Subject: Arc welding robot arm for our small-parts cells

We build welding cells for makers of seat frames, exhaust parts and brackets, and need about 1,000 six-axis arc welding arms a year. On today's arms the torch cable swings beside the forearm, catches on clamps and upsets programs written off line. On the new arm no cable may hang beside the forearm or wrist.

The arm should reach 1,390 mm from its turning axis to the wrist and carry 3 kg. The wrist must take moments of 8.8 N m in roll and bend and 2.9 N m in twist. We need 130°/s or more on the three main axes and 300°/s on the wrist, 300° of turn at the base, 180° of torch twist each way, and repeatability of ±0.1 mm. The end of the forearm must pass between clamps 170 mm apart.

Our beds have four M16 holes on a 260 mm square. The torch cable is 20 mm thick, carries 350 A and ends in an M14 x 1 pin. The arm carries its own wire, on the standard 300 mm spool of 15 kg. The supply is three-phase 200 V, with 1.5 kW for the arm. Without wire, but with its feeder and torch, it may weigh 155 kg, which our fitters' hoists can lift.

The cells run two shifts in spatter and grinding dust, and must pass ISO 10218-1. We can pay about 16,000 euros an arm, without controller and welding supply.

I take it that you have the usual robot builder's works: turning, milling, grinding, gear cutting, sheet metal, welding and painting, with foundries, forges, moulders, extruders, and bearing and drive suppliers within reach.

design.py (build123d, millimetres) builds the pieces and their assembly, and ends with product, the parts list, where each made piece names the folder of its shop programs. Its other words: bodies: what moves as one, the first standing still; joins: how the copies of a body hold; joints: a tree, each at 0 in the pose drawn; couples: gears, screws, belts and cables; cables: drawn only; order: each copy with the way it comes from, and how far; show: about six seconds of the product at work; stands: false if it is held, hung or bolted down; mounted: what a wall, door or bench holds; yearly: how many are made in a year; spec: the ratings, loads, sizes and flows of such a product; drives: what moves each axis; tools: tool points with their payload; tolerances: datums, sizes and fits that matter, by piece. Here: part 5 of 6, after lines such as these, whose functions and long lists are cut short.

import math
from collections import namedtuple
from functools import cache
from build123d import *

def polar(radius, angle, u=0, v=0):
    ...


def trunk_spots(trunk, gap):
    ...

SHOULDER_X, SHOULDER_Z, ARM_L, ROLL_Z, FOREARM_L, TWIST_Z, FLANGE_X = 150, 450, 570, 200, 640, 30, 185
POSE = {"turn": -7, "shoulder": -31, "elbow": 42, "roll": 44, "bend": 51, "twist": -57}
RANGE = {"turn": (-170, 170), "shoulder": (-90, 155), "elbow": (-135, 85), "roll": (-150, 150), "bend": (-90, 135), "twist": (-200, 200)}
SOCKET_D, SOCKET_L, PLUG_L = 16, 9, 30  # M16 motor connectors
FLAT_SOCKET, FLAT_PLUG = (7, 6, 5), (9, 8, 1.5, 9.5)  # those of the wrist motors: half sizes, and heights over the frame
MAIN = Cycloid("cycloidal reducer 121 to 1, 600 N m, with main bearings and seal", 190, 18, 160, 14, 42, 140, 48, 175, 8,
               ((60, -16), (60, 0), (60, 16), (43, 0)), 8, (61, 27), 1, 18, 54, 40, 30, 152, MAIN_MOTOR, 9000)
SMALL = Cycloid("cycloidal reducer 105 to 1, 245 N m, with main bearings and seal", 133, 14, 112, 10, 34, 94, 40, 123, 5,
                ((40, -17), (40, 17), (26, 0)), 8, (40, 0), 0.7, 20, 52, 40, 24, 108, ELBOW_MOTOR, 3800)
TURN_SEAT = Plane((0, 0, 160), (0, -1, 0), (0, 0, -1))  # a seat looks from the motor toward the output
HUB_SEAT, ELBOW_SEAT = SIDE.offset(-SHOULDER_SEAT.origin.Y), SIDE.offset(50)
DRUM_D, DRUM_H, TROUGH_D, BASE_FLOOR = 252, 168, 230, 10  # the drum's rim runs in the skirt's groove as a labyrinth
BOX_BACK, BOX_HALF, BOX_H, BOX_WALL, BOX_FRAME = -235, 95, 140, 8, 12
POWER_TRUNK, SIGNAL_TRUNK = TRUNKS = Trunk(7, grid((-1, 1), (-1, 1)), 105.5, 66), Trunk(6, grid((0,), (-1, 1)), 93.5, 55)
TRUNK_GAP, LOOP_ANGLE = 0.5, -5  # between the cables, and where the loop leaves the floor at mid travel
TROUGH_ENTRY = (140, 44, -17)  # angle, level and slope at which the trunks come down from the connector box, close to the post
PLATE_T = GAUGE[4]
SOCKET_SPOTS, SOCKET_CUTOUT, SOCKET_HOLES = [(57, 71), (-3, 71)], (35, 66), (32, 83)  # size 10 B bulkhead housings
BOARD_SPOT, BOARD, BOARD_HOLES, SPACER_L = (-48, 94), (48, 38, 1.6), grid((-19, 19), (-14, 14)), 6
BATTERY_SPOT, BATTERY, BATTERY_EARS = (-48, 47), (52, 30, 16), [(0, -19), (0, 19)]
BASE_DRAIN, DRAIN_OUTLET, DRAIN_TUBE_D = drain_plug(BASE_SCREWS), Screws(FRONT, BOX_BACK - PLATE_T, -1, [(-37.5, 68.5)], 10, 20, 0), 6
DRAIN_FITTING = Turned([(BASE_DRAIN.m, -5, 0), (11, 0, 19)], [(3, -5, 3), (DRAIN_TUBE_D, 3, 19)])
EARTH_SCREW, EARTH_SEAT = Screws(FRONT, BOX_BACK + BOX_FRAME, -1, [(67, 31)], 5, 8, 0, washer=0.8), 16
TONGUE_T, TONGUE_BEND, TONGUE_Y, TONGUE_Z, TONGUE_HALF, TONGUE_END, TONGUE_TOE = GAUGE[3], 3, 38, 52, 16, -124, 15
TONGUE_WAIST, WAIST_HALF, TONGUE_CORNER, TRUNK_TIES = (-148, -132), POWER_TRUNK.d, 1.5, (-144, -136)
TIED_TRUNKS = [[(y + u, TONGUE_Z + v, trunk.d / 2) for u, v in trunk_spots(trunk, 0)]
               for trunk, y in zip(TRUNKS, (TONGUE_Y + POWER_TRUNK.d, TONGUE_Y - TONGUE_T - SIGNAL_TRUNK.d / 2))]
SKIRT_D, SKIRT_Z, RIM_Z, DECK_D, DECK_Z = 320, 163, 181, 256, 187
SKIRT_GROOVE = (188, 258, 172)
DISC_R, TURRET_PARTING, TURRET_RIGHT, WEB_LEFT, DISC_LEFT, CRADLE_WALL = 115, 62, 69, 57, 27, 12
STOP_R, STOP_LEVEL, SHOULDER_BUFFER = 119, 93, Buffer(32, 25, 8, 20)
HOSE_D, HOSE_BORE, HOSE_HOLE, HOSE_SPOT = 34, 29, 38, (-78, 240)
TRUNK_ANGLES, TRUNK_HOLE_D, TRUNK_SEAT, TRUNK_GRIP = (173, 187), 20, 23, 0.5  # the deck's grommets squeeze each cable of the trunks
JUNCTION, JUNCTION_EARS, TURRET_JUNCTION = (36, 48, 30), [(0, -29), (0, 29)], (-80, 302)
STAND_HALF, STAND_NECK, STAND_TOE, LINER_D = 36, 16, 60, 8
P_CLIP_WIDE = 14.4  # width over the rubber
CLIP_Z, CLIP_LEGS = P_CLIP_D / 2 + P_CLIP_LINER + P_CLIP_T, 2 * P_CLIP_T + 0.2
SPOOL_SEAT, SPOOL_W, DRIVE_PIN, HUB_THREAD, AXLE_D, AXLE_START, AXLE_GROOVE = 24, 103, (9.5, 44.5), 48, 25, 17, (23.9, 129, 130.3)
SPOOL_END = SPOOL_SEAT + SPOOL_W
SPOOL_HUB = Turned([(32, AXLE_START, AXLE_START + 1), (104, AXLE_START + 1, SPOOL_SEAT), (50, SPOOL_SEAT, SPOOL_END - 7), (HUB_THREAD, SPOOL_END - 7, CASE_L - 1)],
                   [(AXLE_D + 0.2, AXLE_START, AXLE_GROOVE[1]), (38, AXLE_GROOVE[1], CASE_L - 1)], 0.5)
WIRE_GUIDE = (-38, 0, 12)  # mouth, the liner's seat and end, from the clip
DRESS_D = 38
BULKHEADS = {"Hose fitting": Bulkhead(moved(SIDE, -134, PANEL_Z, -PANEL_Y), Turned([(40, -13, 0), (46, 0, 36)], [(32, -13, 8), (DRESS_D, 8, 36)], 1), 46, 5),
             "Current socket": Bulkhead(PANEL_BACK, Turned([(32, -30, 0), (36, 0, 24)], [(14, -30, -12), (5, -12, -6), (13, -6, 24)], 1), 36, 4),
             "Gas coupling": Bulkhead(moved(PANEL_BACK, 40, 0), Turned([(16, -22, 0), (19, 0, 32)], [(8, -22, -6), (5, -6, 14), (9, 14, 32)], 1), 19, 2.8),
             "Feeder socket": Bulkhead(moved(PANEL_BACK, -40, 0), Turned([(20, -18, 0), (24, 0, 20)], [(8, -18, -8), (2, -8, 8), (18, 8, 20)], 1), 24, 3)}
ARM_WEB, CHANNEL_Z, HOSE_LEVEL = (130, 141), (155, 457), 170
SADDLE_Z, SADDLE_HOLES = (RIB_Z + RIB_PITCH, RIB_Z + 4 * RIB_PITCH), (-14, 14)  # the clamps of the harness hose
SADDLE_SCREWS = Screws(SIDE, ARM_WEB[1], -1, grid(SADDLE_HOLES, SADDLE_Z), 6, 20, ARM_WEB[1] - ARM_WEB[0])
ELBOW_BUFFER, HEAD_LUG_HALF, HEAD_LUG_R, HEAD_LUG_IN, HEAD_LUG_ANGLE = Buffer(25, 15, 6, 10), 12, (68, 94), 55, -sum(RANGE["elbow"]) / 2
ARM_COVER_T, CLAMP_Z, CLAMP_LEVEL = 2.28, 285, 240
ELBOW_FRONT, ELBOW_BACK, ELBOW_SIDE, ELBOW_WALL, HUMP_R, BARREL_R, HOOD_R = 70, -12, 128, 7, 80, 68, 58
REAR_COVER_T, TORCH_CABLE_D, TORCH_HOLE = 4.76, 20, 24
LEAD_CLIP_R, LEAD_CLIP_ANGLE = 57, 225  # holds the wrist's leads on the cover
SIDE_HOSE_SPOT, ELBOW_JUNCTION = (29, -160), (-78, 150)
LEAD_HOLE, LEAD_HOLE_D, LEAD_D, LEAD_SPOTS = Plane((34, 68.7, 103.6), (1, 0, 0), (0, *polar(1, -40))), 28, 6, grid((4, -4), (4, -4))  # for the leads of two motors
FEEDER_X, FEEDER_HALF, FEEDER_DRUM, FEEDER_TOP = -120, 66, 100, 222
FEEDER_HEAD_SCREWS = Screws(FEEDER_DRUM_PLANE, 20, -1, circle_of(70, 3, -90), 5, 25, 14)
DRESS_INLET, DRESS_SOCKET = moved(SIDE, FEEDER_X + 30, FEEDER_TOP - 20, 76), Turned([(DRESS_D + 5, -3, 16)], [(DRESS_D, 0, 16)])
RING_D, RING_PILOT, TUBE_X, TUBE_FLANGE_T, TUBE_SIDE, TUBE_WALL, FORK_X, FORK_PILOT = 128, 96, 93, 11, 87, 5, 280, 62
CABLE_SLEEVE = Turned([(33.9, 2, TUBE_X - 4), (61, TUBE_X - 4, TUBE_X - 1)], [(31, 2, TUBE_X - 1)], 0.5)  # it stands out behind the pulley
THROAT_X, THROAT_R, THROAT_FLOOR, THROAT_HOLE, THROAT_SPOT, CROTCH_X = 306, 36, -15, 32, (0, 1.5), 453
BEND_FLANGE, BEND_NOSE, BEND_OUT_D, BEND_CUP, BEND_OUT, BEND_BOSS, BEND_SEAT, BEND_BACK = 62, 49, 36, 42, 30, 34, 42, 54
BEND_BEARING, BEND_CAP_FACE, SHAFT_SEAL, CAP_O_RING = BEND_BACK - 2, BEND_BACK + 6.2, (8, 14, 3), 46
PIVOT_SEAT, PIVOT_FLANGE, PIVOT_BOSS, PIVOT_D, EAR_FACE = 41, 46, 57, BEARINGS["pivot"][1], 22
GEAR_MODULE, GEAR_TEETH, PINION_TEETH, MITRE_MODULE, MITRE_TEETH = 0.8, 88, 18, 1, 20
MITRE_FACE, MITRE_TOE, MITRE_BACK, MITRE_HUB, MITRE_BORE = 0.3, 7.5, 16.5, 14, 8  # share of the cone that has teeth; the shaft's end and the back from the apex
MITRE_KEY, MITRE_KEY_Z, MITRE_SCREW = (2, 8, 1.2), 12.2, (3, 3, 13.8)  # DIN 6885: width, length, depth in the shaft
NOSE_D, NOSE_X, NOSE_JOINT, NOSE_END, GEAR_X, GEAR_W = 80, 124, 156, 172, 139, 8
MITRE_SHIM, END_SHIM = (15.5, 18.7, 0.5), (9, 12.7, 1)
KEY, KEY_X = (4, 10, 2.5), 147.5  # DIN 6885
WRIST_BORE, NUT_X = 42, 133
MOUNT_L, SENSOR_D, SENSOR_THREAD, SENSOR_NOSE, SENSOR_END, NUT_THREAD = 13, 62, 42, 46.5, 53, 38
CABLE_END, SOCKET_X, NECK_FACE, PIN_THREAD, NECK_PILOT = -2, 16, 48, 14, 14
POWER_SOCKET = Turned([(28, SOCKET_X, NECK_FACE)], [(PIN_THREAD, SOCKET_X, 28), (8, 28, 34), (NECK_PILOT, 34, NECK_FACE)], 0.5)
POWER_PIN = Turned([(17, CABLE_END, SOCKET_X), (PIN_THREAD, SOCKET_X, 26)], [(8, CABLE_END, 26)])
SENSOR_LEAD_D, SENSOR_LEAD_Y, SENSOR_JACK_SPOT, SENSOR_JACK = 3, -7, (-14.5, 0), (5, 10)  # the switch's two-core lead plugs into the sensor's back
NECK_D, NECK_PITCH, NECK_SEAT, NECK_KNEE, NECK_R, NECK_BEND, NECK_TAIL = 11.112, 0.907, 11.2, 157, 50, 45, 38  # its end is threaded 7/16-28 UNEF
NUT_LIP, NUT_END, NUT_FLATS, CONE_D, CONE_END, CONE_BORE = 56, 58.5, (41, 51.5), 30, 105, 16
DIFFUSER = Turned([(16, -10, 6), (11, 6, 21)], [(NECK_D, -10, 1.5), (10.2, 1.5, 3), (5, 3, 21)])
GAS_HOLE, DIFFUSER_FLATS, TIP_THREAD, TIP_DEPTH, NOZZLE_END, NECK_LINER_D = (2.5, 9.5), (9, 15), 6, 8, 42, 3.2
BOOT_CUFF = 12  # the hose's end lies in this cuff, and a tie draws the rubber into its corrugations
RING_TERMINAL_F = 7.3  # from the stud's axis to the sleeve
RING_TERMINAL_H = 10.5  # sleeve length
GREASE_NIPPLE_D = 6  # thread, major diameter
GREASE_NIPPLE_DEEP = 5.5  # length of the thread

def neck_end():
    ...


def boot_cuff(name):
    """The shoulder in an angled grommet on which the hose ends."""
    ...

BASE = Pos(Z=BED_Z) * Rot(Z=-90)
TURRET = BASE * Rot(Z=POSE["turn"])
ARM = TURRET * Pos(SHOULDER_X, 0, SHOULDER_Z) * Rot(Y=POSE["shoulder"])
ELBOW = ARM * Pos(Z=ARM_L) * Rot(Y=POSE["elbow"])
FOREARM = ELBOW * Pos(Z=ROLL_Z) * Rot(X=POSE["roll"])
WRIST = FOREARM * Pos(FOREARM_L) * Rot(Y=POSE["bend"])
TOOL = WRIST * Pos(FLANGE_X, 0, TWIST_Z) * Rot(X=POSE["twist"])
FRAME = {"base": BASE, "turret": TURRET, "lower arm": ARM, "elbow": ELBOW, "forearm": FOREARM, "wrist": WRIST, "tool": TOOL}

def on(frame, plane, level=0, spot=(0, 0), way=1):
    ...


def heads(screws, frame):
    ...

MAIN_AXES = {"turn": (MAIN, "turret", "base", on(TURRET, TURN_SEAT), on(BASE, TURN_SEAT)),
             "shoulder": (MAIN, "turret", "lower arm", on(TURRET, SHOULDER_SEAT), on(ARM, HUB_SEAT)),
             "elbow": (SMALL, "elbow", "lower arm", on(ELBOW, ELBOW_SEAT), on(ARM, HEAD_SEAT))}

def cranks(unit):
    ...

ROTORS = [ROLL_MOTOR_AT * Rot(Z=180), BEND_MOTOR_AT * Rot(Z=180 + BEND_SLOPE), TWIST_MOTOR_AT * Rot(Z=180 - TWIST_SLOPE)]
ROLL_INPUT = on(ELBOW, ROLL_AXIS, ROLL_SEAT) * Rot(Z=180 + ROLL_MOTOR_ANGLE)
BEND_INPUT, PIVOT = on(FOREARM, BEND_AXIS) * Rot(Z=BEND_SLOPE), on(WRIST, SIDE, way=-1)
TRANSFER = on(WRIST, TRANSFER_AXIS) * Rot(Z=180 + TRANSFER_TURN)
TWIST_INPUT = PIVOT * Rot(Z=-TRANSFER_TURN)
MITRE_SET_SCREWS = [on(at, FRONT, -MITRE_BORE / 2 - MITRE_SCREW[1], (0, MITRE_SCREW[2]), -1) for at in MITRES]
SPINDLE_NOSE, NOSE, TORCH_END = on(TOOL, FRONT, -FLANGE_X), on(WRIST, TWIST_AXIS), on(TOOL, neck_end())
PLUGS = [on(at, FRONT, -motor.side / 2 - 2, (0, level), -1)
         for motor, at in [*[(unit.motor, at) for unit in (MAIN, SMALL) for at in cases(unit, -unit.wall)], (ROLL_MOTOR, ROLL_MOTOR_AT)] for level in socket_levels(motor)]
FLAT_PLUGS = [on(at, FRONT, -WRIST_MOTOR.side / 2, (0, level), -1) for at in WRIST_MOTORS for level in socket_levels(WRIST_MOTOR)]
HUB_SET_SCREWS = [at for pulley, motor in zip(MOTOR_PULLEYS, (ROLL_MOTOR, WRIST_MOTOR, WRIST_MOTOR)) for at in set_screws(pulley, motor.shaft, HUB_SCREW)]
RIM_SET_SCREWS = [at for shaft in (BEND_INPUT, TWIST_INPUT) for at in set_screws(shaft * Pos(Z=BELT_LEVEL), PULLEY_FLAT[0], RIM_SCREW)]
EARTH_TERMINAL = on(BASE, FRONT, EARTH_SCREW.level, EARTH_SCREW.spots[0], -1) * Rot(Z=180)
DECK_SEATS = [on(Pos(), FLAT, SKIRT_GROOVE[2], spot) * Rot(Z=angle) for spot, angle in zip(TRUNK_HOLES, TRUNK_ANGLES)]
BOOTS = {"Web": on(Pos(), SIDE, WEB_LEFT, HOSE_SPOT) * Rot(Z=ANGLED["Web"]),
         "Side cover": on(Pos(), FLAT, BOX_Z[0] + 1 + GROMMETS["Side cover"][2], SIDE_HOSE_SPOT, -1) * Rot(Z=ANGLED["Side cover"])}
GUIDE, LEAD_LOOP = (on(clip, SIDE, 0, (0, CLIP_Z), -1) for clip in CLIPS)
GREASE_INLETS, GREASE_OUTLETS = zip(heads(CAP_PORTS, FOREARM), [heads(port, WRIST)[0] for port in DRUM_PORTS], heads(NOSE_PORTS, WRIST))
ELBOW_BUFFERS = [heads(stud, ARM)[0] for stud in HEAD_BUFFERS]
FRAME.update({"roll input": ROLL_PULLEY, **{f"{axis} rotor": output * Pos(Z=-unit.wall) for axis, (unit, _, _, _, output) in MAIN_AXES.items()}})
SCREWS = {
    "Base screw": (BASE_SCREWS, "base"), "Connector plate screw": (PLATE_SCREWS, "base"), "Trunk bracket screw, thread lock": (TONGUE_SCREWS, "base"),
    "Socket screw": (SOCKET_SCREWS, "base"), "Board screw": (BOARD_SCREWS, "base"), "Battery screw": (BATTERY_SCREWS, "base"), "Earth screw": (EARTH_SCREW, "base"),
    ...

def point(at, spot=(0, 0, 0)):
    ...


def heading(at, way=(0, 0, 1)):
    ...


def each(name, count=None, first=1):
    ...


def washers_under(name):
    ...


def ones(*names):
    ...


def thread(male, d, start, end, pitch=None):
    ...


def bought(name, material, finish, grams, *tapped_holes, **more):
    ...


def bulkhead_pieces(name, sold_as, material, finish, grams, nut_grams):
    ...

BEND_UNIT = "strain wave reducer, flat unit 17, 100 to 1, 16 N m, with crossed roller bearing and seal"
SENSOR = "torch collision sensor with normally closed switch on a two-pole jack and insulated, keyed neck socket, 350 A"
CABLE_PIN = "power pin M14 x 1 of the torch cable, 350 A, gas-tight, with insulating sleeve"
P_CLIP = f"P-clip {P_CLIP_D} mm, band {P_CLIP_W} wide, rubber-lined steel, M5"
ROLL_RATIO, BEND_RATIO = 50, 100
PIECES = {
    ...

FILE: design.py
    "Bend circular spline": bought(BEND_UNIT, "alloy steel", "grey steel", 190), "Bend flexspline": bought(BEND_UNIT, "alloy steel", "bright steel", 65),
    "Bend wave generator": bought(BEND_UNIT, "bearing steel", "bright steel", 60),
    "Mitre gear": bought(f"stock bevel gear 1 to 1, module {MITRE_MODULE}, {MITRE_TEETH} teeth, carburised and lapped, bore {MITRE_BORE} with keyway", "case-hardened steel", "blackened steel", 10,
                         thread(False, MITRE_SCREW[0], (-MITRE_BORE / 2, 0, MITRE_SCREW[2]), (-MITRE_HUB / 2, 0, MITRE_SCREW[2]))),
    **{f"{name} shim": bought("shim ring {} x {} x {}".format(*size), "steel", "bright steel", 0.4) for name, size in (("Mitre", MITRE_SHIM), ("End", END_SHIM))},
    **{f"{name} key": bought("parallel key DIN 6885 A {0} x {0} x {1}".format(*size), "steel C45", "bright steel", grams) for name, size, grams in (("Gear", KEY, 1.1), ("Mitre", MITRE_KEY, 0.2))},
    "Ring nut": bought("slotted ring nut M48 x 1, thin", "steel", "blackened steel", 52, thread(False, 48, (0, 0, NUT_X), (0, 0, GEAR_X), 1)),
    "Lip seal": bought("rotary shaft seal 45 x 52 x 4, NBR", "rubber NBR", "black rubber", 5),
    "Shaft seal": bought("rotary shaft seal {} x {} x {}, NBR".format(*SHAFT_SEAL), "rubber NBR", "black rubber", 0.8),
    **{name: bought(f"grease nipple M6, DIN 71412 {form}", "zinc steel", "zinc steel", grams, thread(True, GREASE_NIPPLE_D, (0, 0, 0), (0, 0, -GREASE_NIPPLE_DEEP)))
       for name, form, grams in (("Grease nipple", "B, 45 degrees", 6.1), ("Wrist grease nipple", "A, straight", 3.2))},
    "Drain fitting": bought(f"push-in fitting M6 for {DRAIN_TUBE_D} mm tube, with sealing ring", "brass", "nickel", 13, thread(True, BASE_DRAIN.m, (0, 0, 0), (0, 0, DRAIN_FITTING.outside[0][1]))),
    "Drain outlet": bought(f"push-in bulkhead fitting M10 for {DRAIN_TUBE_D} mm tube, with screw cap", "brass", "nickel", 14, thread(True, DRAIN_OUTLET.m, (0, 0, 0), (0, 0, -6))),
    **{f"{name} stop buffer": bought(f"polyurethane stop buffer {size.d} x {size.height}, 92 Shore A, stud M{size.m}", "polyurethane rubber on steel", "black rubber", grams,
                                     thread(True, size.m, (0, 0, 0), (0, 0, -size.stud))) for name, size, grams in (("Shoulder", SHOULDER_BUFFER, 42), ("Elbow", ELBOW_BUFFER, 17))},
    "Motor plug": bought("keyed circular plug M16, 250 V 20 A", "zinc", "black plastic", 25, thread(False, SOCKET_D, (0, 0, 0), (0, 0, SOCKET_L + 1), 0.75)),
    "Wrist motor plug": bought("keyed, latching flat motor plug, 250 V 3 A", "PBT-GF30 V0", "black plastic", 4),
    "Base socket": bought("keyed bulkhead socket, size 10 B, with two locking levers, 250 V, power contacts 25 A", "aluminium", "grey paint", 160),
    "Harness connector": bought("connector block for keyed, latching plugs, 250 V 25 A", "PBT-GF30 V0", "black plastic", 70),
    **bulkhead_pieces("Hose fitting", "conduit fitting with strain relief, size 36", "PA6", "black plastic", 35, 3),
    **bulkhead_pieces("Current socket", "insulated welding panel connector 35-50, 400 A", "PA6", "black plastic", 130, 2),
    **bulkhead_pieces("Gas coupling", "quick-release bulkhead gas coupling, bore 5", "brass", "brass", 70, 3),
    **bulkhead_pieces("Feeder socket", "keyed circular panel socket, 8 poles, 60 V 5 A", "PA6", "black plastic", 15, 1),
    "P-clip band": bought(P_CLIP, "zinc steel", "zinc steel", 5.9), "P-clip liner": bought(P_CLIP, "rubber", "black rubber", 1.3, flexible=True),
    "Wire guide": bought(f"wire inlet guide with push-in socket for {LINER_D} mm liner, ceramic-lined", "acetal (POM)", "black plastic", 8),
    "Spool hub": bought("insulating spool adapter for 300 mm spools, with drive pin and adjustable friction brake", "PA6-GF30", "black plastic", 220,
                        thread(True, HUB_THREAD, (0, 0, SPOOL_HUB.outside[-1][1]), (0, 0, SPOOL_HUB.outside[-1][2]), 2)),
    "Spool nut": bought(f"spool retaining nut M{HUB_THREAD} x 2", "PA6-GF30", "black plastic", 35, thread(False, HUB_THREAD, (0, 0, SPOOL_END), (0, 0, SPOOL_HUB.outside[-1][2]), 2)),
    "Board spacer": bought(f"spacer sleeve 6 x 3.2 x {SPACER_L}", "brass", "nickel", 1),
    "Battery pack": bought("encoder backup pack, two lithium AA cells, 3.6 V, with lead and plug", "ABS", "grey plastic", 45),
    "Hose clamp": bought("hinged conduit holder, size 36", "PA6", "black plastic", 110),
    "Harness clamp": bought("hinged conduit clamp, size 29, with two brass inserts M6", "PA6", "black plastic", 35,
                            *[thread(False, SADDLE_SCREWS.m, (u, -ARM_WEB[1], 0), (u, -ARM_WEB[1] - 11, 0)) for u in SADDLE_HOLES]),
    "Wire spool": bought("spool of 0.8 mm welding wire, 300 mm, 15 kg", "steel", "copper", 15000, prop=True),
    "Wire feeder body": bought("wire feed unit 42 V 90 W on an insulating foot", "steel", "black paint", 2400, *[thread(False, 5, point(at, (0, 0, -14)), point(at, (0, 0, -28))) for at in heads(FEEDER_HEAD_SCREWS, Pos())]),
    "Wire feeder head": bought("four-roll wire drive with gas valve, terminals and conduit grip, size 36", "aluminium", "aluminium", 1100),
    "Collision sensor": bought(SENSOR, "aluminium", "aluminium", 190, thread(True, SENSOR_THREAD, (5, 0, 0), (MOUNT_L, 0, 0), 1.5), thread(True, NUT_THREAD, (SENSOR_NOSE, 0, 0), (SENSOR_END, 0, 0), 1)),
    "Collision sensor boot": bought(SENSOR, "rubber", "black rubber", 15),
    "Collision sensor insulator": bought(SENSOR, "PPS-GF40", "black plastic", 18),
    "Collision sensor socket": bought(SENSOR, "brass", "brass", 130, thread(False, PIN_THREAD, (SOCKET_X, 0, 0), (POWER_SOCKET.inside[0][2], 0, 0), 1)),
    "Power pin": bought(CABLE_PIN, "brass", "brass", 36, thread(True, PIN_THREAD, (0, 0, SOCKET_X), (0, 0, POWER_PIN.outside[1][2]), 1)),
    "Power pin sleeve": bought(CABLE_PIN, "silicone", "black rubber", 3),
    "Neck sleeve": bought("silicone-coated glass fibre insulating sleeve, bore 11, 4 kV", "silicone", "white rubber", 9, flexible=True),
    "Gas nozzle": bought("insulated conical gas nozzle, M16 x 1", "copper", "copper", 40, thread(False, DIFFUSER.outside[0][0], (0, 0, DIFFUSER.outside[0][1]), (0, 0, DIFFUSER.outside[0][2]), 1)),
    "Contact tip": bought("contact tip M6 x 28 for 0.8 mm wire", "copper", "copper", 12, thread(True, TIP_THREAD, (0, 0, DIFFUSER.outside[-1][2]), (0, 0, DIFFUSER.outside[-1][2] - TIP_THREAD))),
}


def motor_case(title, n=1):
    return [f"{title} motor {part}-{n}" for part in ("stator", "brake", "encoder", "seal") if f"{title} motor {part}" in PIECES]


def bearing(name, n=1):
    return [f"{name} inner ring-{n}", f"{name} outer ring-{n}"]


SENSOR_PARTS = ones("Collision sensor", "Collision sensor boot", "Collision sensor insulator", "Collision sensor socket")
BODIES = {
    "base": ones("Base", "Main reducer output", "Main output O-ring", "Output dowel"),
    "turret": [*ones("Turret", "Harness connector", "Spool stand", "Spool case", "Spool spindle", "Spool hub", "Spool circlip", "Wire spool", "Spool nut", "Spool lid", "Lid washer",
                     "P-clip band", "P-clip liner", "Wire guide", "Welding panel", *BULKHEADS, *[f"{name} nut" for name in BULKHEADS], "Web grommet", "Hose tie", "Deck grommet", "Signal deck grommet"), *motor_case("Main"), *motor_case("Main", 2),
               *each("Main reducer case", 2), *each("Main O-ring", 2), *each("Main motor O-ring", 2), *each("Motor plug", 4), *each("Grease nipple", 2), *each("Shoulder stop buffer", 2)],
    "lower arm": [*ones("Lower arm", "Arm cover", "Hose clamp", "Elbow reducer output", "Elbow output O-ring"), "Main reducer output-2", "Main output O-ring-2", *each("Harness clamp", 2),
                  *each("Output dowel", 2, 2), *each("Elbow stop buffer", 2)],
    "elbow": [*ones("Elbow housing", "Elbow reducer case", "Elbow O-ring", "Elbow motor O-ring", "Elbow side cover", "Elbow rear cover", "Belt hatch", "Feeder bracket", "Wire feeder body", "Wire feeder head",
                    "Roll motor plate", "Roll belt", "Roll reducer housing", "Side cover grommet", "Torch cable grommet", "Lead grommet"),
              *motor_case("Elbow"), *motor_case("Roll"), *each("Motor plug", 4, 5), "Grease nipple-3", "Harness connector-2", "Hose tie-2", "P-clip band-2", "P-clip liner-2"],
    "forearm": [*ones("Roll reducer output", "Roll flange", "Cable sleeve", "Forearm tube", "Fork", "Fork dowel", "Plug hatch", "Right prong cover", "Left prong cover", "Bend belt", "Twist belt",
                      "Bend circular spline", "Bend cap", "Cap O-ring", "Shaft seal", "Wrist grease nipple", "Grease outlet screw", "Pivot bearing outer ring", "Bearing 688 outer ring", "Throat grommet"),
                *motor_case("Wrist"), *motor_case("Wrist", 2), *each("Wrist motor plate", 2), *each("Wrist motor plug", 4)],
    "wrist": [*ones("Wrist body", "Bend flexspline", "Pivot sleeve", "Pivot O-ring", "Pivot bearing inner ring", "Pivot circlip", "Nose housing", "Nose dowel", "Lip seal", "Mitre shim", "End shim",
                    "Bearing 698 outer ring", "Twist bearing outer ring", "Clamp ring"),
              "Shaft seal-2", *each("Wrist grease nipple", 2, 2), *each("Grease outlet screw", 2, 2), *each("Bearing 688 outer ring", 2, 2), *each("Bearing 686 outer ring", 2)],
    "tool": [*ones("Tool flange", "Twist bearing inner ring", "Twist gear", "Gear key", "Ring nut", "Mount dowel", "Torch mount", "Sensor set screw", "Power pin", "Power pin sleeve"), *SENSOR_PARTS,
             *ones("Neck holder", "Neck O-ring", "Torch neck", "Neck sleeve", "Neck jacket", "Neck cone", "Union nut", "Nozzle seat", "Gas diffuser", "Contact tip", "Gas nozzle")],
    "roll input": ones("Roll reducer input shaft", "Roll pulley"),
    "roll rotor": [*ones("Roll motor rotor", "Roll motor pulley"), *each("Pulley set screw", 2)],
    "bend input": [*ones("Bend shaft", "Bend wave generator", "Bend pulley", "Bearing 686 inner ring", "Bearing 688 inner ring"), *each("Driven pulley set screw", 2)],

    "bend rotor": ["Wrist motor rotor-1", "Bend motor pulley-1", *each("Pulley set screw", 2, 3)],
    "transfer": [*ones("Transfer shaft", "Mitre gear", "Mitre key", "Mitre set screw", "Bearing 698 inner ring"), "Bearing 686 inner ring-2"],
    "twist input": ["Pulley shaft-1", "Twist pulley-1", "Mitre gear-2", "Mitre key-2", "Mitre set screw-2", *each("Driven pulley set screw", 2, 3), *each("Bearing 688 inner ring", 2, 2)],
    "twist rotor": ["Wrist motor rotor-2", "Twist motor pulley-1", *each("Pulley set screw", 2, 5)],
}


def hinge(name, parent, at, way=(0, 0, 1), moves=None):
    travel = {"range": [end - POSE[name] for end in RANGE[name]]} if name in RANGE else {}
    return {"name": name, "type": "hinge", "on": parent, "moves": moves or name, "at": point(at), "axis": heading(at, way), **travel}


AHEAD, BEHIND, LEFT, RIGHT, ABOVE, BELOW = (1, 0, 0), (-1, 0, 0), (0, 1, 0), (0, -1, 0), (0, 0, 1), (0, 0, -1)
JOINTS = [
    hinge("turn", "base", TURRET * Pos(Z=SKIRT_Z - MAIN.flange_t), ABOVE, "turret"), hinge("shoulder", "turret", ARM * Pos(Y=-TURRET_RIGHT), LEFT, "lower arm"),
    hinge("elbow", "lower arm", ELBOW * Pos(Y=ELBOW_SEAT.origin.Y - SMALL.flange_t), LEFT, "elbow"), hinge("roll", "elbow", FOREARM * Pos(ELBOW_FRONT), AHEAD, "forearm"),
    hinge("bend", "forearm", WRIST, LEFT, "wrist"), hinge("twist", "wrist", TOOL * Pos(NOSE_END - FLANGE_X), AHEAD, "tool"),
    hinge("roll input", "elbow", ROLL_INPUT), hinge("roll rotor", "elbow", ROTORS[0]),
    hinge("bend input", "forearm", BEND_INPUT * Pos(Z=BEND_BACK)), hinge("bend rotor", "forearm", ROTORS[1]),
    hinge("transfer", "wrist", TRANSFER * Pos(Z=GEAR_X)), hinge("twist input", "wrist", TWIST_INPUT * Pos(Z=PIVOT_BOSS)), hinge("twist rotor", "forearm", ROTORS[2]),
]
COUPLES = [
    {"follows": "roll input", "drive": "roll", "ratio": -ROLL_RATIO, "between": ones("Roll reducer input shaft", "Roll reducer output"), "unit": True},
    {"follows": "roll rotor", "drive": "roll input", "between": ones("Roll motor pulley", "Roll pulley"), "belt": "Roll belt-1"},
    {"follows": "bend input", "drive": "bend", "ratio": BEND_RATIO, "between": ones("Bend wave generator", "Bend flexspline"), "unit": True},
    {"follows": "bend rotor", "drive": "bend input", "between": ones("Bend motor pulley", "Bend pulley"), "belt": "Bend belt-1"},
    {"follows": "transfer", "drive": "twist", "ratio": -GEAR_TEETH / PINION_TEETH, "between": ones("Transfer shaft", "Twist gear")},
    {"follows": "twist input", "drive": "transfer", "ratio": -1, "between": ["Mitre gear-2", "Mitre gear-1"]},
    # This belt passes the bend axis, so its motor also turns 3.75 degrees for each degree of bend
    {"follows": "twist rotor", "drive": "twist input", "between": ["Twist motor pulley-1", "Twist pulley-1"], "belt": "Twist belt-1"},
]
MAIN_COPIES = {"turn": ("Main", 1), "shoulder": ("Main", 2), "elbow": ("Elbow", 1)}
for axis, sense in (("turn", -1), ("shoulder", 1), ("elbow", -1)):
    (unit, holder, carrier, case, _), (title, n) = MAIN_AXES[axis], MAIN_COPIES[axis]
    gears = each(f"{title} crank gear", 3, 3 * n - 2)
    for k, (gear, at) in enumerate(zip(gears, cranks(unit)[3 * n - 3:]), 1):
        BODIES[f"{axis} crank {k}"] = [gear]
        JOINTS.append(hinge(f"{axis} crank {k}", carrier, at))
        COUPLES.append({"follows": f"{axis} crank {k}", "drive": axis, "ratio": sense * unit.pins, "between": [gear, f"{title} reducer {'output' if sense > 0 else 'case'}-{n}"], "unit": True})
    BODIES[f"{axis} rotor"] = [f"{title} motor rotor-{n}", f"{title} pinion-{n}"]
    JOINTS.append(hinge(f"{axis} rotor", holder, case * Pos(Z=-unit.wall)))
    COUPLES.append({"follows": f"{axis} rotor", "drive": f"{axis} crank 1", "ratio": -unit.planet / unit.sun - 1 / unit.pins, "between": [f"{title} pinion-{n}", gears[0]]})
for name, (_, body) in SCREWS.items():
    BODIES[body] += each(name) + washers_under(name)


def put(names, at, way=ABOVE, travel=60):
    return {"put": [names] if isinstance(names, str) else names, "from": heading(at, way), "travel": travel}


def drive_in(name):
    screws, body = SCREWS[name]
    return put(each(name), heads(screws, FRAME[body])[0], ABOVE, screws.length + 12)


def on_washers(*names):
    return [step for name in names for step in ({**drive_in(name), "put": washers_under(name)}, drive_in(name))]


def lead_in(name, at, *moves):
    """Several straight moves in a frame, from the piece's place outward."""
    return {"put": [name], "path": [[a - b for a, b in zip(point(at, move), point(at))] for move in moves]}


def singly(step):
    return [{**step, "put": [name]} for name in step["put"]]


def aside(name, at, way, travel, first, *steps):
    """Builds a group on the bench, and puts it in."""
    return [{"group": name, "steps": [{"put": [first] if isinstance(first, str) else first}, *steps]}, put(f"@{name}", at, way, travel)]


def reducer_steps(axis):
    (_, _, _, case, _), (title, n) = MAIN_AXES[axis], MAIN_COPIES[axis]
    k = list(MAIN_AXES).index(axis) + 1
    unit = [f"{title} reducer output-{n}", f"{title} reducer case-{n}", *each(f"{title} crank gear", 3, 3 * n - 2)]
    return [put(f"Grease nipple-{k}", case, BELOW, 20), put(f"{title} O-ring-{n}", case),
            *aside(f"{axis} reducer", case, ABOVE, 60, unit, put(f"Output dowel-{k}", case, ABOVE, 15)),  # the dowel is pressed in with the output's back on an anvil
            drive_in(f"{axis.title()} case screw"), put(f"{title} output O-ring-{n}", case, ABOVE, 15)]


def motor_steps(axis):
    (_, _, _, case, _), (title, n) = MAIN_AXES[axis], MAIN_COPIES[axis]
    group, straight = aside(f"{axis} motor", case, BELOW, 90, [*motor_case(title, n), f"{title} motor rotor-{n}"], put(f"{title} motor O-ring-{n}", case),
                            put(f"{title} pinion-{n}", case), drive_in(f"{axis.title()} pinion screw"))
    if axis != "turn":
        return [group, straight, drive_in(f"{axis.title()} motor screw")]
    return [group, lead_in("@turn motor", TURRET, (0, 0, 30), (-6, 0, 0), (0, 0, 30), (-18, 24, 0), (0, 0, 40), (-200, 300, 0)),
            *[lead_in(name, TURRET, (0, 0, 180), (0, 300, 0)) for name in each("Turn motor screw")]]


def set_screw_steps(name, places, k, travel):
    return [put(f"{name}-{n + 1}", places[n], ABOVE, travel) for n in (2 * k, 2 * k + 1)]


def grease_steps(n):
    return [put(f"{name}-{n}", places[n - 1], ABOVE, 10) for name, places in (("Wrist grease nipple", GREASE_INLETS), ("Grease outlet screw", GREASE_OUTLETS))]


def belt_motor_steps(axis, title, n, k):
    return [*aside(f"{axis.lower()} motor", ROTORS[k], ABOVE if k else BELOW, 130, [*motor_case(title, n), f"{title} motor rotor-{n}"], put(f"{title} motor plate-{n}", ROTORS[k]),
                   drive_in(f"{axis} motor screw"), put(f"{axis} motor pulley-1", ROTORS[k]), *set_screw_steps("Pulley set screw", HUB_SET_SCREWS, k, 10)),
            {"put": [f"{axis} belt-1"], "in_place": "wound"},  # the endless belt is laid on slack, and tensioned by sliding the motor
            drive_in(f"{axis} plate screw, thread lock")]


ORDER = [
    {"put": ["Base-1"]}, put(ones("Earth terminal", "Earth terminal sleeve"), EARTH_TERMINAL), drive_in("Earth screw"), put("Turn stop pad-1", BASE, ABOVE, 30),
    *aside("turret", BASE, ABOVE, 80, "Turret-1", put(ones("Deck grommet", "Signal deck grommet"), TURRET), *reducer_steps("turn")),
    *on_washers("Base screw"), put("Drain fitting-1", BASE, BELOW, 20), *singly(put(each("Anchor washer", 4) + each("Anchor screw", 4), BASE)),
    *motor_steps("turn"), *reducer_steps("shoulder"), *motor_steps("shoulder"),
    put("Shoulder stop buffer-1", TURRET, AHEAD, 25), put("Shoulder stop buffer-2", TURRET, ABOVE, 25), drive_in("Lug screw"),
    put("Harness connector-1", TURRET, LEFT), drive_in("Turret connector screw"),
    *aside("arm", ARM, RIGHT, 60, "Lower arm-1", put(each("Harness clamp", 2), ARM, RIGHT), drive_in("Harness clamp screw"),
           *[put(f"Elbow stop buffer-{k}", at, ABOVE, 15) for k, at in enumerate(ELBOW_BUFFERS, 1)]),
    *on_washers("Hub screw", "Hub drain screw"),
    *aside("elbow", ELBOW, LEFT, 60, "Elbow housing-1", *reducer_steps("elbow"), *motor_steps("elbow"),
           put(ones("Roll reducer housing", "Roll reducer output", "Roll reducer input shaft"), ELBOW, AHEAD), drive_in("Roll case screw"),
           put("Roll pulley-1", ELBOW, BEHIND), drive_in("Roll pulley screw"),
           *aside("rear cover", ELBOW, BEHIND, 60, "Elbow rear cover-1", put("Harness connector-2", ELBOW, AHEAD), drive_in("Elbow connector screw"),
                  put(["P-clip band-2", "P-clip liner-2"], ELBOW, AHEAD), drive_in("Clip screw")),
           drive_in("Rear cover screw"), *belt_motor_steps("Roll", "Roll", 1, 0),
           *aside("belt hatch", ELBOW, BEHIND, 20, "Belt hatch-1", put("Torch cable grommet-1", ELBOW, AHEAD)), drive_in("Belt hatch screw"),
           put("Lead grommet-1", on(ELBOW, LEAD_HOLE), ABOVE, 20)),
    *on_washers("Arm head screw", "Head drain screw"),
    put("Roll flange-1", FOREARM, AHEAD), drive_in("Roll output screw"), put("Cable sleeve-1", FOREARM, AHEAD, 100), drive_in("Sleeve screw"),
    *aside("forearm", FOREARM, AHEAD, 40, "Fork-1", put(ones("Fork dowel", "Throat grommet"), FOREARM, BEHIND), put("Forearm tube-1", FOREARM, BEHIND), drive_in("Fork screw")),
    *singly(drive_in("Tube screw")),
    *aside("wrist", FOREARM, AHEAD, 120, "Wrist body-1", put(ones("Lip seal", "Nose dowel"), NOSE), *grease_steps(2), *grease_steps(3), put("Mitre shim-1", NOSE, ABOVE, 150),
           *aside("transfer shaft", NOSE, ABOVE, 170, "Transfer shaft-1", put(bearing("Bearing 698"), NOSE, BELOW), put("Mitre key-1", TRANSFER, AHEAD, 10), put(bearing("Bearing 686", 2), NOSE)),
           {"group": "mitre", "steps": [{"put": ["Mitre gear-1"]}, put("Mitre set screw-1", MITRE_SET_SCREWS[0], ABOVE, 10)]}, lead_in("@mitre", WRIST, (-10, 0, 0), (0, 40, 0)),
           *aside("nose", NOSE, ABOVE, 60, "Nose housing-1", put("End shim-1", NOSE, BELOW, 20), put(bearing("Twist bearing"), NOSE), put("Clamp ring-1", NOSE), drive_in("Clamp ring screw"),
                  *aside("flange", NOSE, ABOVE, 60, "Tool flange-1", put("Mount dowel-1", NOSE, ABOVE, 15)),
                  put("Gear key-1", SPINDLE_NOSE, AHEAD, 20), put("Twist gear-1", NOSE, BELOW), put("Ring nut-1", NOSE, BELOW)),
           drive_in("Nose screw")),
    put(ones("Bend circular spline", "Bend flexspline"), BEND_INPUT), drive_in("Bend output screw"), put(bearing("Bearing 686"), BEND_INPUT),
    put("Bend shaft-1", BEND_INPUT), put("Bend wave generator-1", BEND_INPUT), put(bearing("Bearing 688"), BEND_INPUT),
    *aside("cap", BEND_INPUT, ABOVE, 40, "Bend cap-1", put("Shaft seal-1", BEND_INPUT, ABOVE, 10), put("Cap O-ring-1", BEND_INPUT, BELOW, 10)), drive_in("Bend case screw"),
    *aside("pivot", PIVOT, ABOVE, 50, "Pivot sleeve-1", put("Shaft seal-2", PIVOT, ABOVE, 20), put(bearing("Bearing 688", 2), PIVOT, BELOW), put("Pivot O-ring-1", PIVOT, BELOW, 10),
           *aside("pulley shaft", PIVOT, BELOW, 50, "Pulley shaft-1", put("Mitre key-2", TWIST_INPUT, AHEAD, 10), put("Mitre gear-2", PIVOT, BELOW), put("Mitre set screw-2", MITRE_SET_SCREWS[1], ABOVE, 10)),
           put(bearing("Bearing 688", 3), PIVOT)),
    drive_in("Pivot screw"), put(bearing("Pivot bearing"), PIVOT), put("Pivot circlip-1", PIVOT),
    put("Bend pulley-1", BEND_INPUT), *set_screw_steps("Driven pulley set screw", RIM_SET_SCREWS, 0, 15), put("Twist pulley-1", PIVOT), *set_screw_steps("Driven pulley set screw", RIM_SET_SCREWS, 1, 30),
    *belt_motor_steps("Bend", "Wrist", 1, 1), *belt_motor_steps("Twist", "Wrist", 2, 2), *grease_steps(1),
    *[put(f"{name}-{k}", at, ABOVE, 20) for name, places in (("Motor plug", PLUGS), ("Wrist motor plug", FLAT_PLUGS)) for k, at in enumerate(places, 1)],
    put("Plug hatch-1", FOREARM), drive_in("Plug hatch screw"),
    put("Right prong cover-1", FOREARM, RIGHT), drive_in("Right cover screw"), put("Left prong cover-1", FOREARM, LEFT), drive_in("Left cover screw"),
    *aside("side cover", ELBOW, RIGHT, 60, "Elbow side cover-1", put("Side cover grommet-1", ELBOW, BELOW, 20)), drive_in("Side cover screw"),
    put("Arm cover-1", ARM, RIGHT), drive_in("Arm cover screw"), put("Hose clamp-1", ARM, RIGHT), drive_in("Hose clamp screw"),
    *aside("connector plate", BASE, BEHIND, 120, "Connector plate-1", put("Drain outlet-1", BASE, BEHIND), put(each("Base socket", 2), BASE, BEHIND), drive_in("Socket screw"),
           put(each("Board spacer", 4), BASE, AHEAD), put("Battery board-1", BASE, AHEAD), drive_in("Board screw"), put("Battery pack-1", BASE, AHEAD), drive_in("Battery screw"),
           put("Trunk bracket-1", BASE, AHEAD), drive_in("Trunk bracket screw, thread lock"), *singly({"put": each("Trunk tie", 2), "in_place": "tied"})),
    drive_in("Connector plate screw"),
    put("Feeder bracket-1", ELBOW, BEHIND), drive_in("Bracket screw"),
    *aside("feeder", ELBOW, ABOVE, 200, "Wire feeder body-1", put("Wire feeder head-1", ELBOW, LEFT, 90), drive_in("Feeder head screw")), drive_in("Feeder screw"),
    *aside("spool holder", TURRET, ABOVE, 40, "Spool stand-1", put("Spool case-1", TURRET, LEFT, 120), put("Spool spindle-1", TURRET, LEFT, 160), drive_in("Spindle screw"),
           put("Spool hub-1", TURRET, LEFT, 140), put("Spool circlip-1", TURRET, LEFT, 20),
           *aside("guide", GUIDE, ABOVE, 50, "Wire guide-1", put(ones("P-clip band", "P-clip liner"), GUIDE, ABOVE, 30)), drive_in("Guide screw")),
    drive_in("Stand screw, thread lock"),
    *aside("panel", TURRET, BEHIND, 80, "Welding panel-1", *[put(f"{name}{part}-1", on(TURRET, fitting.plane), way, 32) for name, fitting in BULKHEADS.items() for part, way in (("", ABOVE), (" nut", BELOW))]),
    drive_in("Panel screw"),
    put("Wire spool-1", TURRET, LEFT, 140), put("Spool nut-1", TURRET, LEFT, 20), put("Spool lid-1", TURRET, LEFT), put("Lid washer-1", TURRET, LEFT), drive_in("Lid screw"),
    put("Web grommet-1", TURRET, RIGHT), *singly({"put": each("Hose tie", 2), "in_place": "tied"}),
    put("Torch mount-1", TOOL, AHEAD), drive_in("Mount screw"),
    *aside("sensor", TOOL, AHEAD, 60, SENSOR_PARTS, put(ones("Power pin", "Power pin sleeve"), TOOL, BEHIND)), put("Sensor set screw-1", TOOL, BELOW, 20),
    # Sleeve, jacket and cone are slid along the copper tube while it is straight, and the layers are bent together
    *aside("torch", TOOL, AHEAD, 40, "Torch neck-1", put("Neck holder-1", TOOL, BEHIND), put("Neck O-ring-1", TOOL, BEHIND, 10),
           *[{"put": [name], "along": "Torch neck-1"} for name in ones("Neck sleeve", "Neck jacket", "Neck cone")],
           lead_in("Union nut-1", TOOL, (NECK_KNEE - NUT_END + 4, 0, 0), tuple(neck_end().offset(-NECK_TAIL).origin - (NECK_KNEE, 0, 0)), tuple(neck_end().z_dir * 2 * NECK_TAIL)),
           *singly(put(ones("Nozzle seat", "Gas diffuser", "Contact tip", "Gas nozzle"), TORCH_END))),
]


def cable(d, *stretches, finish="black rubber"):
    """Each stretch: a body, then points (x, y, z) of its frame. A direction may follow z; without one the cable runs fair through the point."""
    marks = [(body, Vector(point(FRAME[body], p[:3])), p[3:]) for body, *points in stretches for p in points]

    def fair(k):
        before, after = marks[k][1] - marks[k - 1][1], marks[k + 1][1] - marks[k][1]
        return list((before / before.length**2 + after / after.length**2).normalized())

    return {"d": d, "finish": finish, "through": [[body, list(at), heading(FRAME[body], way[0]) if way else fair(k)] for k, (body, at, way) in enumerate(marks)]}


def plug_end(n, body):
    at = FRAME[body].inverse() * PLUGS[n - 1]
    return (*point(at, (0, 0, PLUG_L)), heading(at, BELOW))


def trunk_cable(n, k, bow, end):
    """One cable of a trunk: from a base socket along the bracket, through the rolling loop, and from a sag up through the deck to the turret's connector."""
    trunk, (y, z) = TRUNKS[n], SOCKET_SPOTS[n]
    (u, v), r, floor = trunk_spots(trunk, TRUNK_GAP)[k], trunk.loop_r, BASE_FLOOR + trunk.d + TRUNK_GAP

    def in_lane(angle, level, slope, bend=0, out=0, veer=0):
        """The point of that slope on a bend about that angle and level; a slope of 0 runs clockwise, and out and veer lead off the lane."""
        (down, ahead), (run, rise), radius = polar(bend - v, slope), polar(1, slope), trunk.lane + u + out
        angle -= math.degrees(ahead / radius)
        return (*polar(radius, angle), level - down, (*polar(run, angle - 90 - veer), rise))

    # The loop rolls half as far as the turret turns
    foot, crest, last = (LOOP_ANGLE + turn / 2 for turn in (POSE["turn"], -POSE["turn"], RANGE["turn"][1]))
    sag, mouth = TRUNK_ANGLES[n] - math.degrees(r / POWER_TRUNK.lane), SKIRT_GROOVE[2] - 2
    top, bottom = floor + 2 * r, mouth - r
    fall = 2 * math.degrees(math.atan2(top - bottom, trunk.lane * math.radians(sag - crest)))
    low = [in_lane(*TROUGH_ENTRY, out=-3), *[in_lane(angle, floor, 0) for angle in (last, (last + foot) / 2)], *[in_lane(foot, floor + r, slope, r) for slope in (0, 45, 90)]]
    high = [*[in_lane(crest, floor + r, slope, r) for slope in (135, 180)], in_lane((crest + sag) / 2, (top + bottom) / 2, 180 + fall),
            in_lane(sag, mouth, 180, -r), in_lane(sag, mouth, 135, -r, out=6 * n, veer=20 * n)]
    deck = [(*point(DECK_SEATS[n], (u, v, 0))[:2], level, ABOVE) for level in (mouth, DECK_Z + 4)]
    return cable(trunk.d, ("base", (BOX_BACK - PLATE_T + 14, y + 2 * u, z + 2 * v, AHEAD), *[(x, *TIED_TRUNKS[n][k][:2], AHEAD) for x in (*TRUNK_TIES, TONGUE_END)], *low),
                 ("turret", *high, *deck, (bow[0] - u, bow[1] - v, bow[2], ABOVE), (end[0] - u, end[1], end[2] - v, RIGHT)))


def battery_leads(du, finish):
    """One pole, from the pack to the board and from the board to the signal socket."""
    (y, z), top = BOARD_SPOT, BOX_BACK + SPACER_L + BOARD[2]
    return [cable(1.5, ("base", (top + 5, y - 17 + du, BATTERY_SPOT[1] + BATTERY[1] / 2, ABOVE), (top + 16, y - 17 + du, z - 14), (top, y - 17, z + du, BEHIND)), finish=finish),
            cable(1.5, ("base", (top, y + 17, z + du, AHEAD), (top + 17, y + 31, z + du), (BOX_BACK - PLATE_T + 14, SOCKET_SPOTS[1][0], z + du, BEHIND)), finish=finish)]


def boot_mouth(name, aside_by, way, level=BOOT_CUFF):
    cuff = on(BOOTS[name], boot_cuff(name))
    return (*point(cuff, (aside_by, 0, level)), heading(cuff, (0, 0, way)))


def boot_root(name, aside_by, way):
    return (*point(BOOTS[name], (0, aside_by, 0)), heading(BOOTS[name], (0, 0, way)))


def arm_way(du=0):
    """The way of the harness hose from the turret's web through the arm's channel to the elbow's side cover."""
    return [("turret", boot_mouth("Web", -du, 1), (du + 104, -166, 346)),
            ("lower arm", (du - 42, -188, -28), *[(du, -HOSE_LEVEL, z, ABOVE) for z in (SADDLE_Z[0] - 10, SADDLE_Z[1] + 10)], (du - 8, -208, 440), (du + 16, -238, 540)),
            ("elbow", boot_mouth("Side cover", -du, -1))]


def elbow_lead(n, *onward):
    """From the elbow's connector out through the housing's left wall to a motor plug."""
    (y, z), (u, v) = ELBOW_JUNCTION, LEAD_SPOTS[n - 5]
    grommet = [(*LEAD_HOLE.from_local_coords((u, v, level)), tuple(LEAD_HOLE.z_dir)) for level in (-3, ELBOW_WALL + 4)]
    return cable(LEAD_D, ("elbow", (ELBOW_BACK + 19 + u, y + JUNCTION[0] / 2, z - 16 - v, LEFT), (LEAD_HOLE.origin.X + u - 4, 0, 126 - v), *grommet, *onward, plug_end(n, "elbow")))


def wrist_lead(k, plug):
    """From the elbow's connector through its clip and the roll axis, beside the torch cable, and in a slack bow along the tube to a wrist motor's plug."""
    (y, z), across, high = ELBOW_JUNCTION, 5 * k - 7.5, 2.3 if k in (1, 2) else -2.3
    angle, side = LEAD_CLIP_ANGLE + 4.4 * across, math.copysign(2.3, across)
    loop, end = ELBOW.inverse() * LEAD_LOOP, (FOREARM.inverse() * FLAT_PLUGS[plug - 1]).position
    level = end.Z + FLAT_SOCKET[2]
    return cable(4.5, ("elbow", (ELBOW_BACK + CLIP_Z + high, y + JUNCTION[0] / 2, z - 1 - side, LEFT), *[(*point(loop, (side, -high, way * P_CLIP_WIDE / 2)), heading(loop)) for way in (-1, 1)],
                       (ELBOW_BACK + 3, *polar(across, LEAD_CLIP_ANGLE + 90, *polar(27, LEAD_CLIP_ANGLE, 0, ROLL_Z)), heading(loop)),
                       *[(x, *polar(12.7, angle, 0, ROLL_Z), AHEAD) for x in (CABLE_SLEEVE.outside[0][1] + 4, TUBE_X)]),
                 ("forearm", (150, *polar(30, 195 + 2.4 * across)), (210, *polar(30, 250 + 2.4 * across)), (FORK_X - 12, across, -20, AHEAD), (THROAT_X - 8, across, level, AHEAD),
                  *[(end.X - 48, across, level, AHEAD)] * (plug > 2), (end.X - FLAT_PLUG[0], end.Y, level, AHEAD)))


def torch_way(y=0):
    """The way of the torch cable from the roll axis to the wrist's nose."""
    return [("elbow", (0, y, ROLL_Z, AHEAD)), ("forearm", (THROAT_X, y, THROAT_SPOT[1], AHEAD), (CROTCH_X + 20, y, 12)), ("wrist", (60, y, TWIST_Z, AHEAD))]


def panel_line(name, rise):
    """From a connector of the welding panel into the dress hose."""
    fitting, hose = BULKHEADS[name], BULKHEADS["Hose fitting"]
    (d, mouth, floor), (_, inlet, seat) = fitting.body.inside[0], hose.body.inside[0]
    return cable(d, ("turret", *[(*fitting.plane.offset(level).origin, AHEAD) for level in (floor, mouth)], *[(*hose.plane.from_local_coords((0, rise, level)), RIGHT) for level in (inlet, seat)]))


# Rails, all from the controller cabinet unless said otherwise:
#   servo power: six amplifiers on three-phase 200 V, 1.5 kVA; turn and shoulder 7.6 A (17 A peak), elbow 3.8 A (11 A), roll 2.6 A (8 A), bend and twist 0.9 A (2.8 A)
#   brakes: 24 V, 2.4 A from the brake relay; encoders: 5 V, 1 A; encoder backup: 3.6 V, 0.2 mA from the battery pack through the diodes and fuse of the battery board
#   wire feeder: 42 V, 2.2 A; gas valve: 24 V, 0.2 A; arc: 350 A; these three from the welding supply
# Motors, brakes and earth: amplifiers 1 to 6 and the brake relay > base socket 1 > power trunk > turret connector > turn and shoulder power leads;
#   on through the arm power cable > elbow connector > elbow, roll, bend and twist power leads
#   power trunk, four 7 mm PUR robot cables: 3 x 2.5 mm2 (turn); 3 x 2.5 (shoulder); 3 x 1.5, 1 x 2.5 and 2 x 0.75 (elbow, earth, brakes); 9 x 0.75 (roll, bend, twist)
#   Their fine-stranded, thin-wall ETFE cores are 2.6, 2.1 and 1.6 mm thick
#   arm power cable, 10 mm: 4 x 1.5 (elbow, earth) and 11 x 0.75
#   The connector blocks stay on the robot; each cable ends there in keyed plugs under 18 mm across, one for each motor, which pass the hose in turn
#   The trunks' cables pass the deck with only their crimped contacts on, which then latch into the plugs
# Earth: base socket 1 > earth lead > the base's own screw; the motors' earth cores bond turret, elbow and fork. The cabinet holds the breaker and fuses
# Encoders: serial inputs 1 to 6 > base socket 2 > signal trunk > turret connector > arm signal cable > elbow connector, and from these one encoder lead to each motor
#   signal trunk, two screened 6 mm PUR robot cables, each for three encoders: three data pairs and a backup pair of 0.14 mm2, and a 5 V pair of 0.5
# Feeder, gas valve and arc: the welding panel's three connectors > dress hose > feeder head > torch cable > power pin > neck. The collision sensor's switch returns the same way to the safety unit
# The stop buttons of cabinet and pendant and the collision sensor open the two servo contactors and the brake relay, and end the arc. The arm has no fan
CABLES = [
    *[trunk_cable(0, k, (-93, 21, 264), (-89, -27, 314)) for k in range(len(POWER_TRUNK.lay))],
    *[trunk_cable(1, k, (-95, 6, 256), (-89, -27, 290)) for k in range(len(SIGNAL_TRUNK.lay))],
    cable(DRAIN_TUBE_D, ("base", *[(0, 0, TURN_SEAT.origin.Z - BASE_DRAIN.level - depth, BELOW) for depth in DRAIN_FITTING.inside[1][1:]], (-32, -3, 42, BEHIND), (-120, -22, 42),
                         *[(DRAIN_OUTLET.level + depth, *DRAIN_OUTLET.spots[0], BEHIND) for depth in (DRAIN_OUTLET.length + 6, 6)]), finish="white plastic"),
    cable(3.6, ("base", (EARTH_SCREW.level - 2, EARTH_SCREW.spots[0][0] - RING_TERMINAL_F - RING_TERMINAL_H / 2, EARTH_SCREW.spots[0][1], RIGHT), (-204, 16, 26), (-160, 22, 22), (-158, 58, 26),
                (BOX_BACK - PLATE_T + 14, SOCKET_SPOTS[0][0], 46, BEHIND)), finish="green plastic"),
    *battery_leads(-1, "red plastic"), *battery_leads(1, "black plastic"),
    cable(8, ("turret", (-71, -27, 290, LEFT), (-71, 84, 289, LEFT), (-36, 120, 288), plug_end(1, "turret"))),
    cable(6, ("turret", (-71, -27, 314, LEFT), (-68, 84, 336), (-34, 118, 354), plug_end(2, "turret"))),
    cable(8, ("turret", (-71, -36, 326, ABOVE), (-54, 14, 418), plug_end(3, "turret"))),
    cable(6, ("turret", (-89, -36, 326, ABOVE), (-66, 50, 430), plug_end(4, "turret"))),
    cable(HOSE_D, ("turret", boot_mouth("Web", 0, 1, 0)), *arm_way(), ("elbow", boot_mouth("Side cover", 0, -1, 0))),
    *[cable(d, ("turret", (-80 + du, -32, 278, BELOW), boot_root("Web", -du, 1)), *arm_way(du),
            ("elbow", boot_root("Side cover", -du, -1), (12, ELBOW_JUNCTION[0] - JUNCTION[0] / 2, ELBOW_JUNCTION[1] + 6 + 1.5 * du, LEFT))) for d, du in ((10, -6), (8, 6))],
    elbow_lead(5, (-63, 92, 62), (-104, 65, 27)),
    elbow_lead(6, (-40, 122, 82), (-106, 121, 38)),
    elbow_lead(7, (-14, 120, 72)),
    elbow_lead(8, (-8, 128, 68), (-74, 118, 68)),
    *[wrist_lead(k, plug) for k, plug in enumerate((1, 4, 3, 2))],
    panel_line("Current socket", 0), panel_line("Gas coupling", 11.5), panel_line("Feeder socket", -11.5),
    cable(DRESS_D, ("turret", *[(*BULKHEADS["Hose fitting"].plane.offset(level).origin, RIGHT) for level in BULKHEADS["Hose fitting"].body.inside[1][1:]], (-142, -170, 308), (-81, -292, 363)),
          ("lower arm", (0, -CLAMP_LEVEL, CLAMP_Z - 20, ABOVE), (0, -CLAMP_LEVEL, CLAMP_Z + 20, ABOVE)),
          ("elbow", (-70, -296, -10), (-84, -236, 120), *[(*DRESS_INLET.offset(level).origin, LEFT) for level in DRESS_SOCKET.inside[0][:0:-1]])),
    # The liner's loop stands out behind the robot, and pays out when the arm reaches forward and down
    cable(LINER_D, ("turret", *[(*point(TURRET.inverse() * GUIDE, (0, 0, level)), heading(TURRET.inverse() * GUIDE)) for level in WIRE_GUIDE[1:]], (-465, 160, 545), (-565, 110, 520), (-770, 30, 625)),
          ("elbow", (-650, 20, -85), (FEEDER_X - FEEDER_HALF, 0, ROLL_Z, AHEAD)), finish="white plastic"),
    cable(TORCH_CABLE_D, ("elbow", (FEEDER_X + FEEDER_HALF, 0, ROLL_Z, AHEAD)), *torch_way(), ("tool", (CABLE_END, 0, 0, AHEAD))),
    # The two cores of the collision sensor's switch lie under the torch cable's jacket, and leave it at both ends
    cable(SENSOR_LEAD_D, ("elbow", (FEEDER_X + 52, -26, ROLL_Z, AHEAD), (-24, SENSOR_LEAD_Y, ROLL_Z, AHEAD)), *torch_way(SENSOR_LEAD_Y),
          ("tool", (-40, SENSOR_LEAD_Y, 0, AHEAD), *[(x, *SENSOR_JACK_SPOT, AHEAD) for x in SENSOR_JACK])),
    # The torch cable's liner guides the wire on to the contact tip; the gas flows round it
    cable(NECK_LINER_D, ("tool", (CABLE_END, 0, 0, AHEAD), (NECK_KNEE, 0, 0, AHEAD),
                         *[(*neck_end().from_local_coords((0, 0, z)), tuple(neck_end().z_dir)) for z in (-NECK_TAIL, DIFFUSER.outside[-1][2] - TIP_THREAD)]), finish="steel"),
]


def on_circle(plane, d, level):
    return list(plane.from_local_coords((0, d / 2, level)))


def fit(plane, step, size, position=0):
    d, start, end = step
    return {"at": on_circle(plane, d, (start + end) / 2), "size": size, "ra": 1.6, **({"position": position} if position else {})}


def seat(bore, k, position=0):
    d, floor = bore.steps[k]
    return fit(bore.plane, (d, bore.steps[k - 1][1] if k else bore.mouth, floor), "H7", position)


def drawing(face, *fits):
    """The datums are that face and the first fit."""
    return {"general": "ISO 2768-mK", "datums": [face, fits[0]["at"]], "features": list(fits)}


def housing_drawing(bore, k, *fits):
    d, floor = bore.steps[k]
    return drawing(on_circle(bore.plane, d - 2, floor), seat(bore, k), *fits)
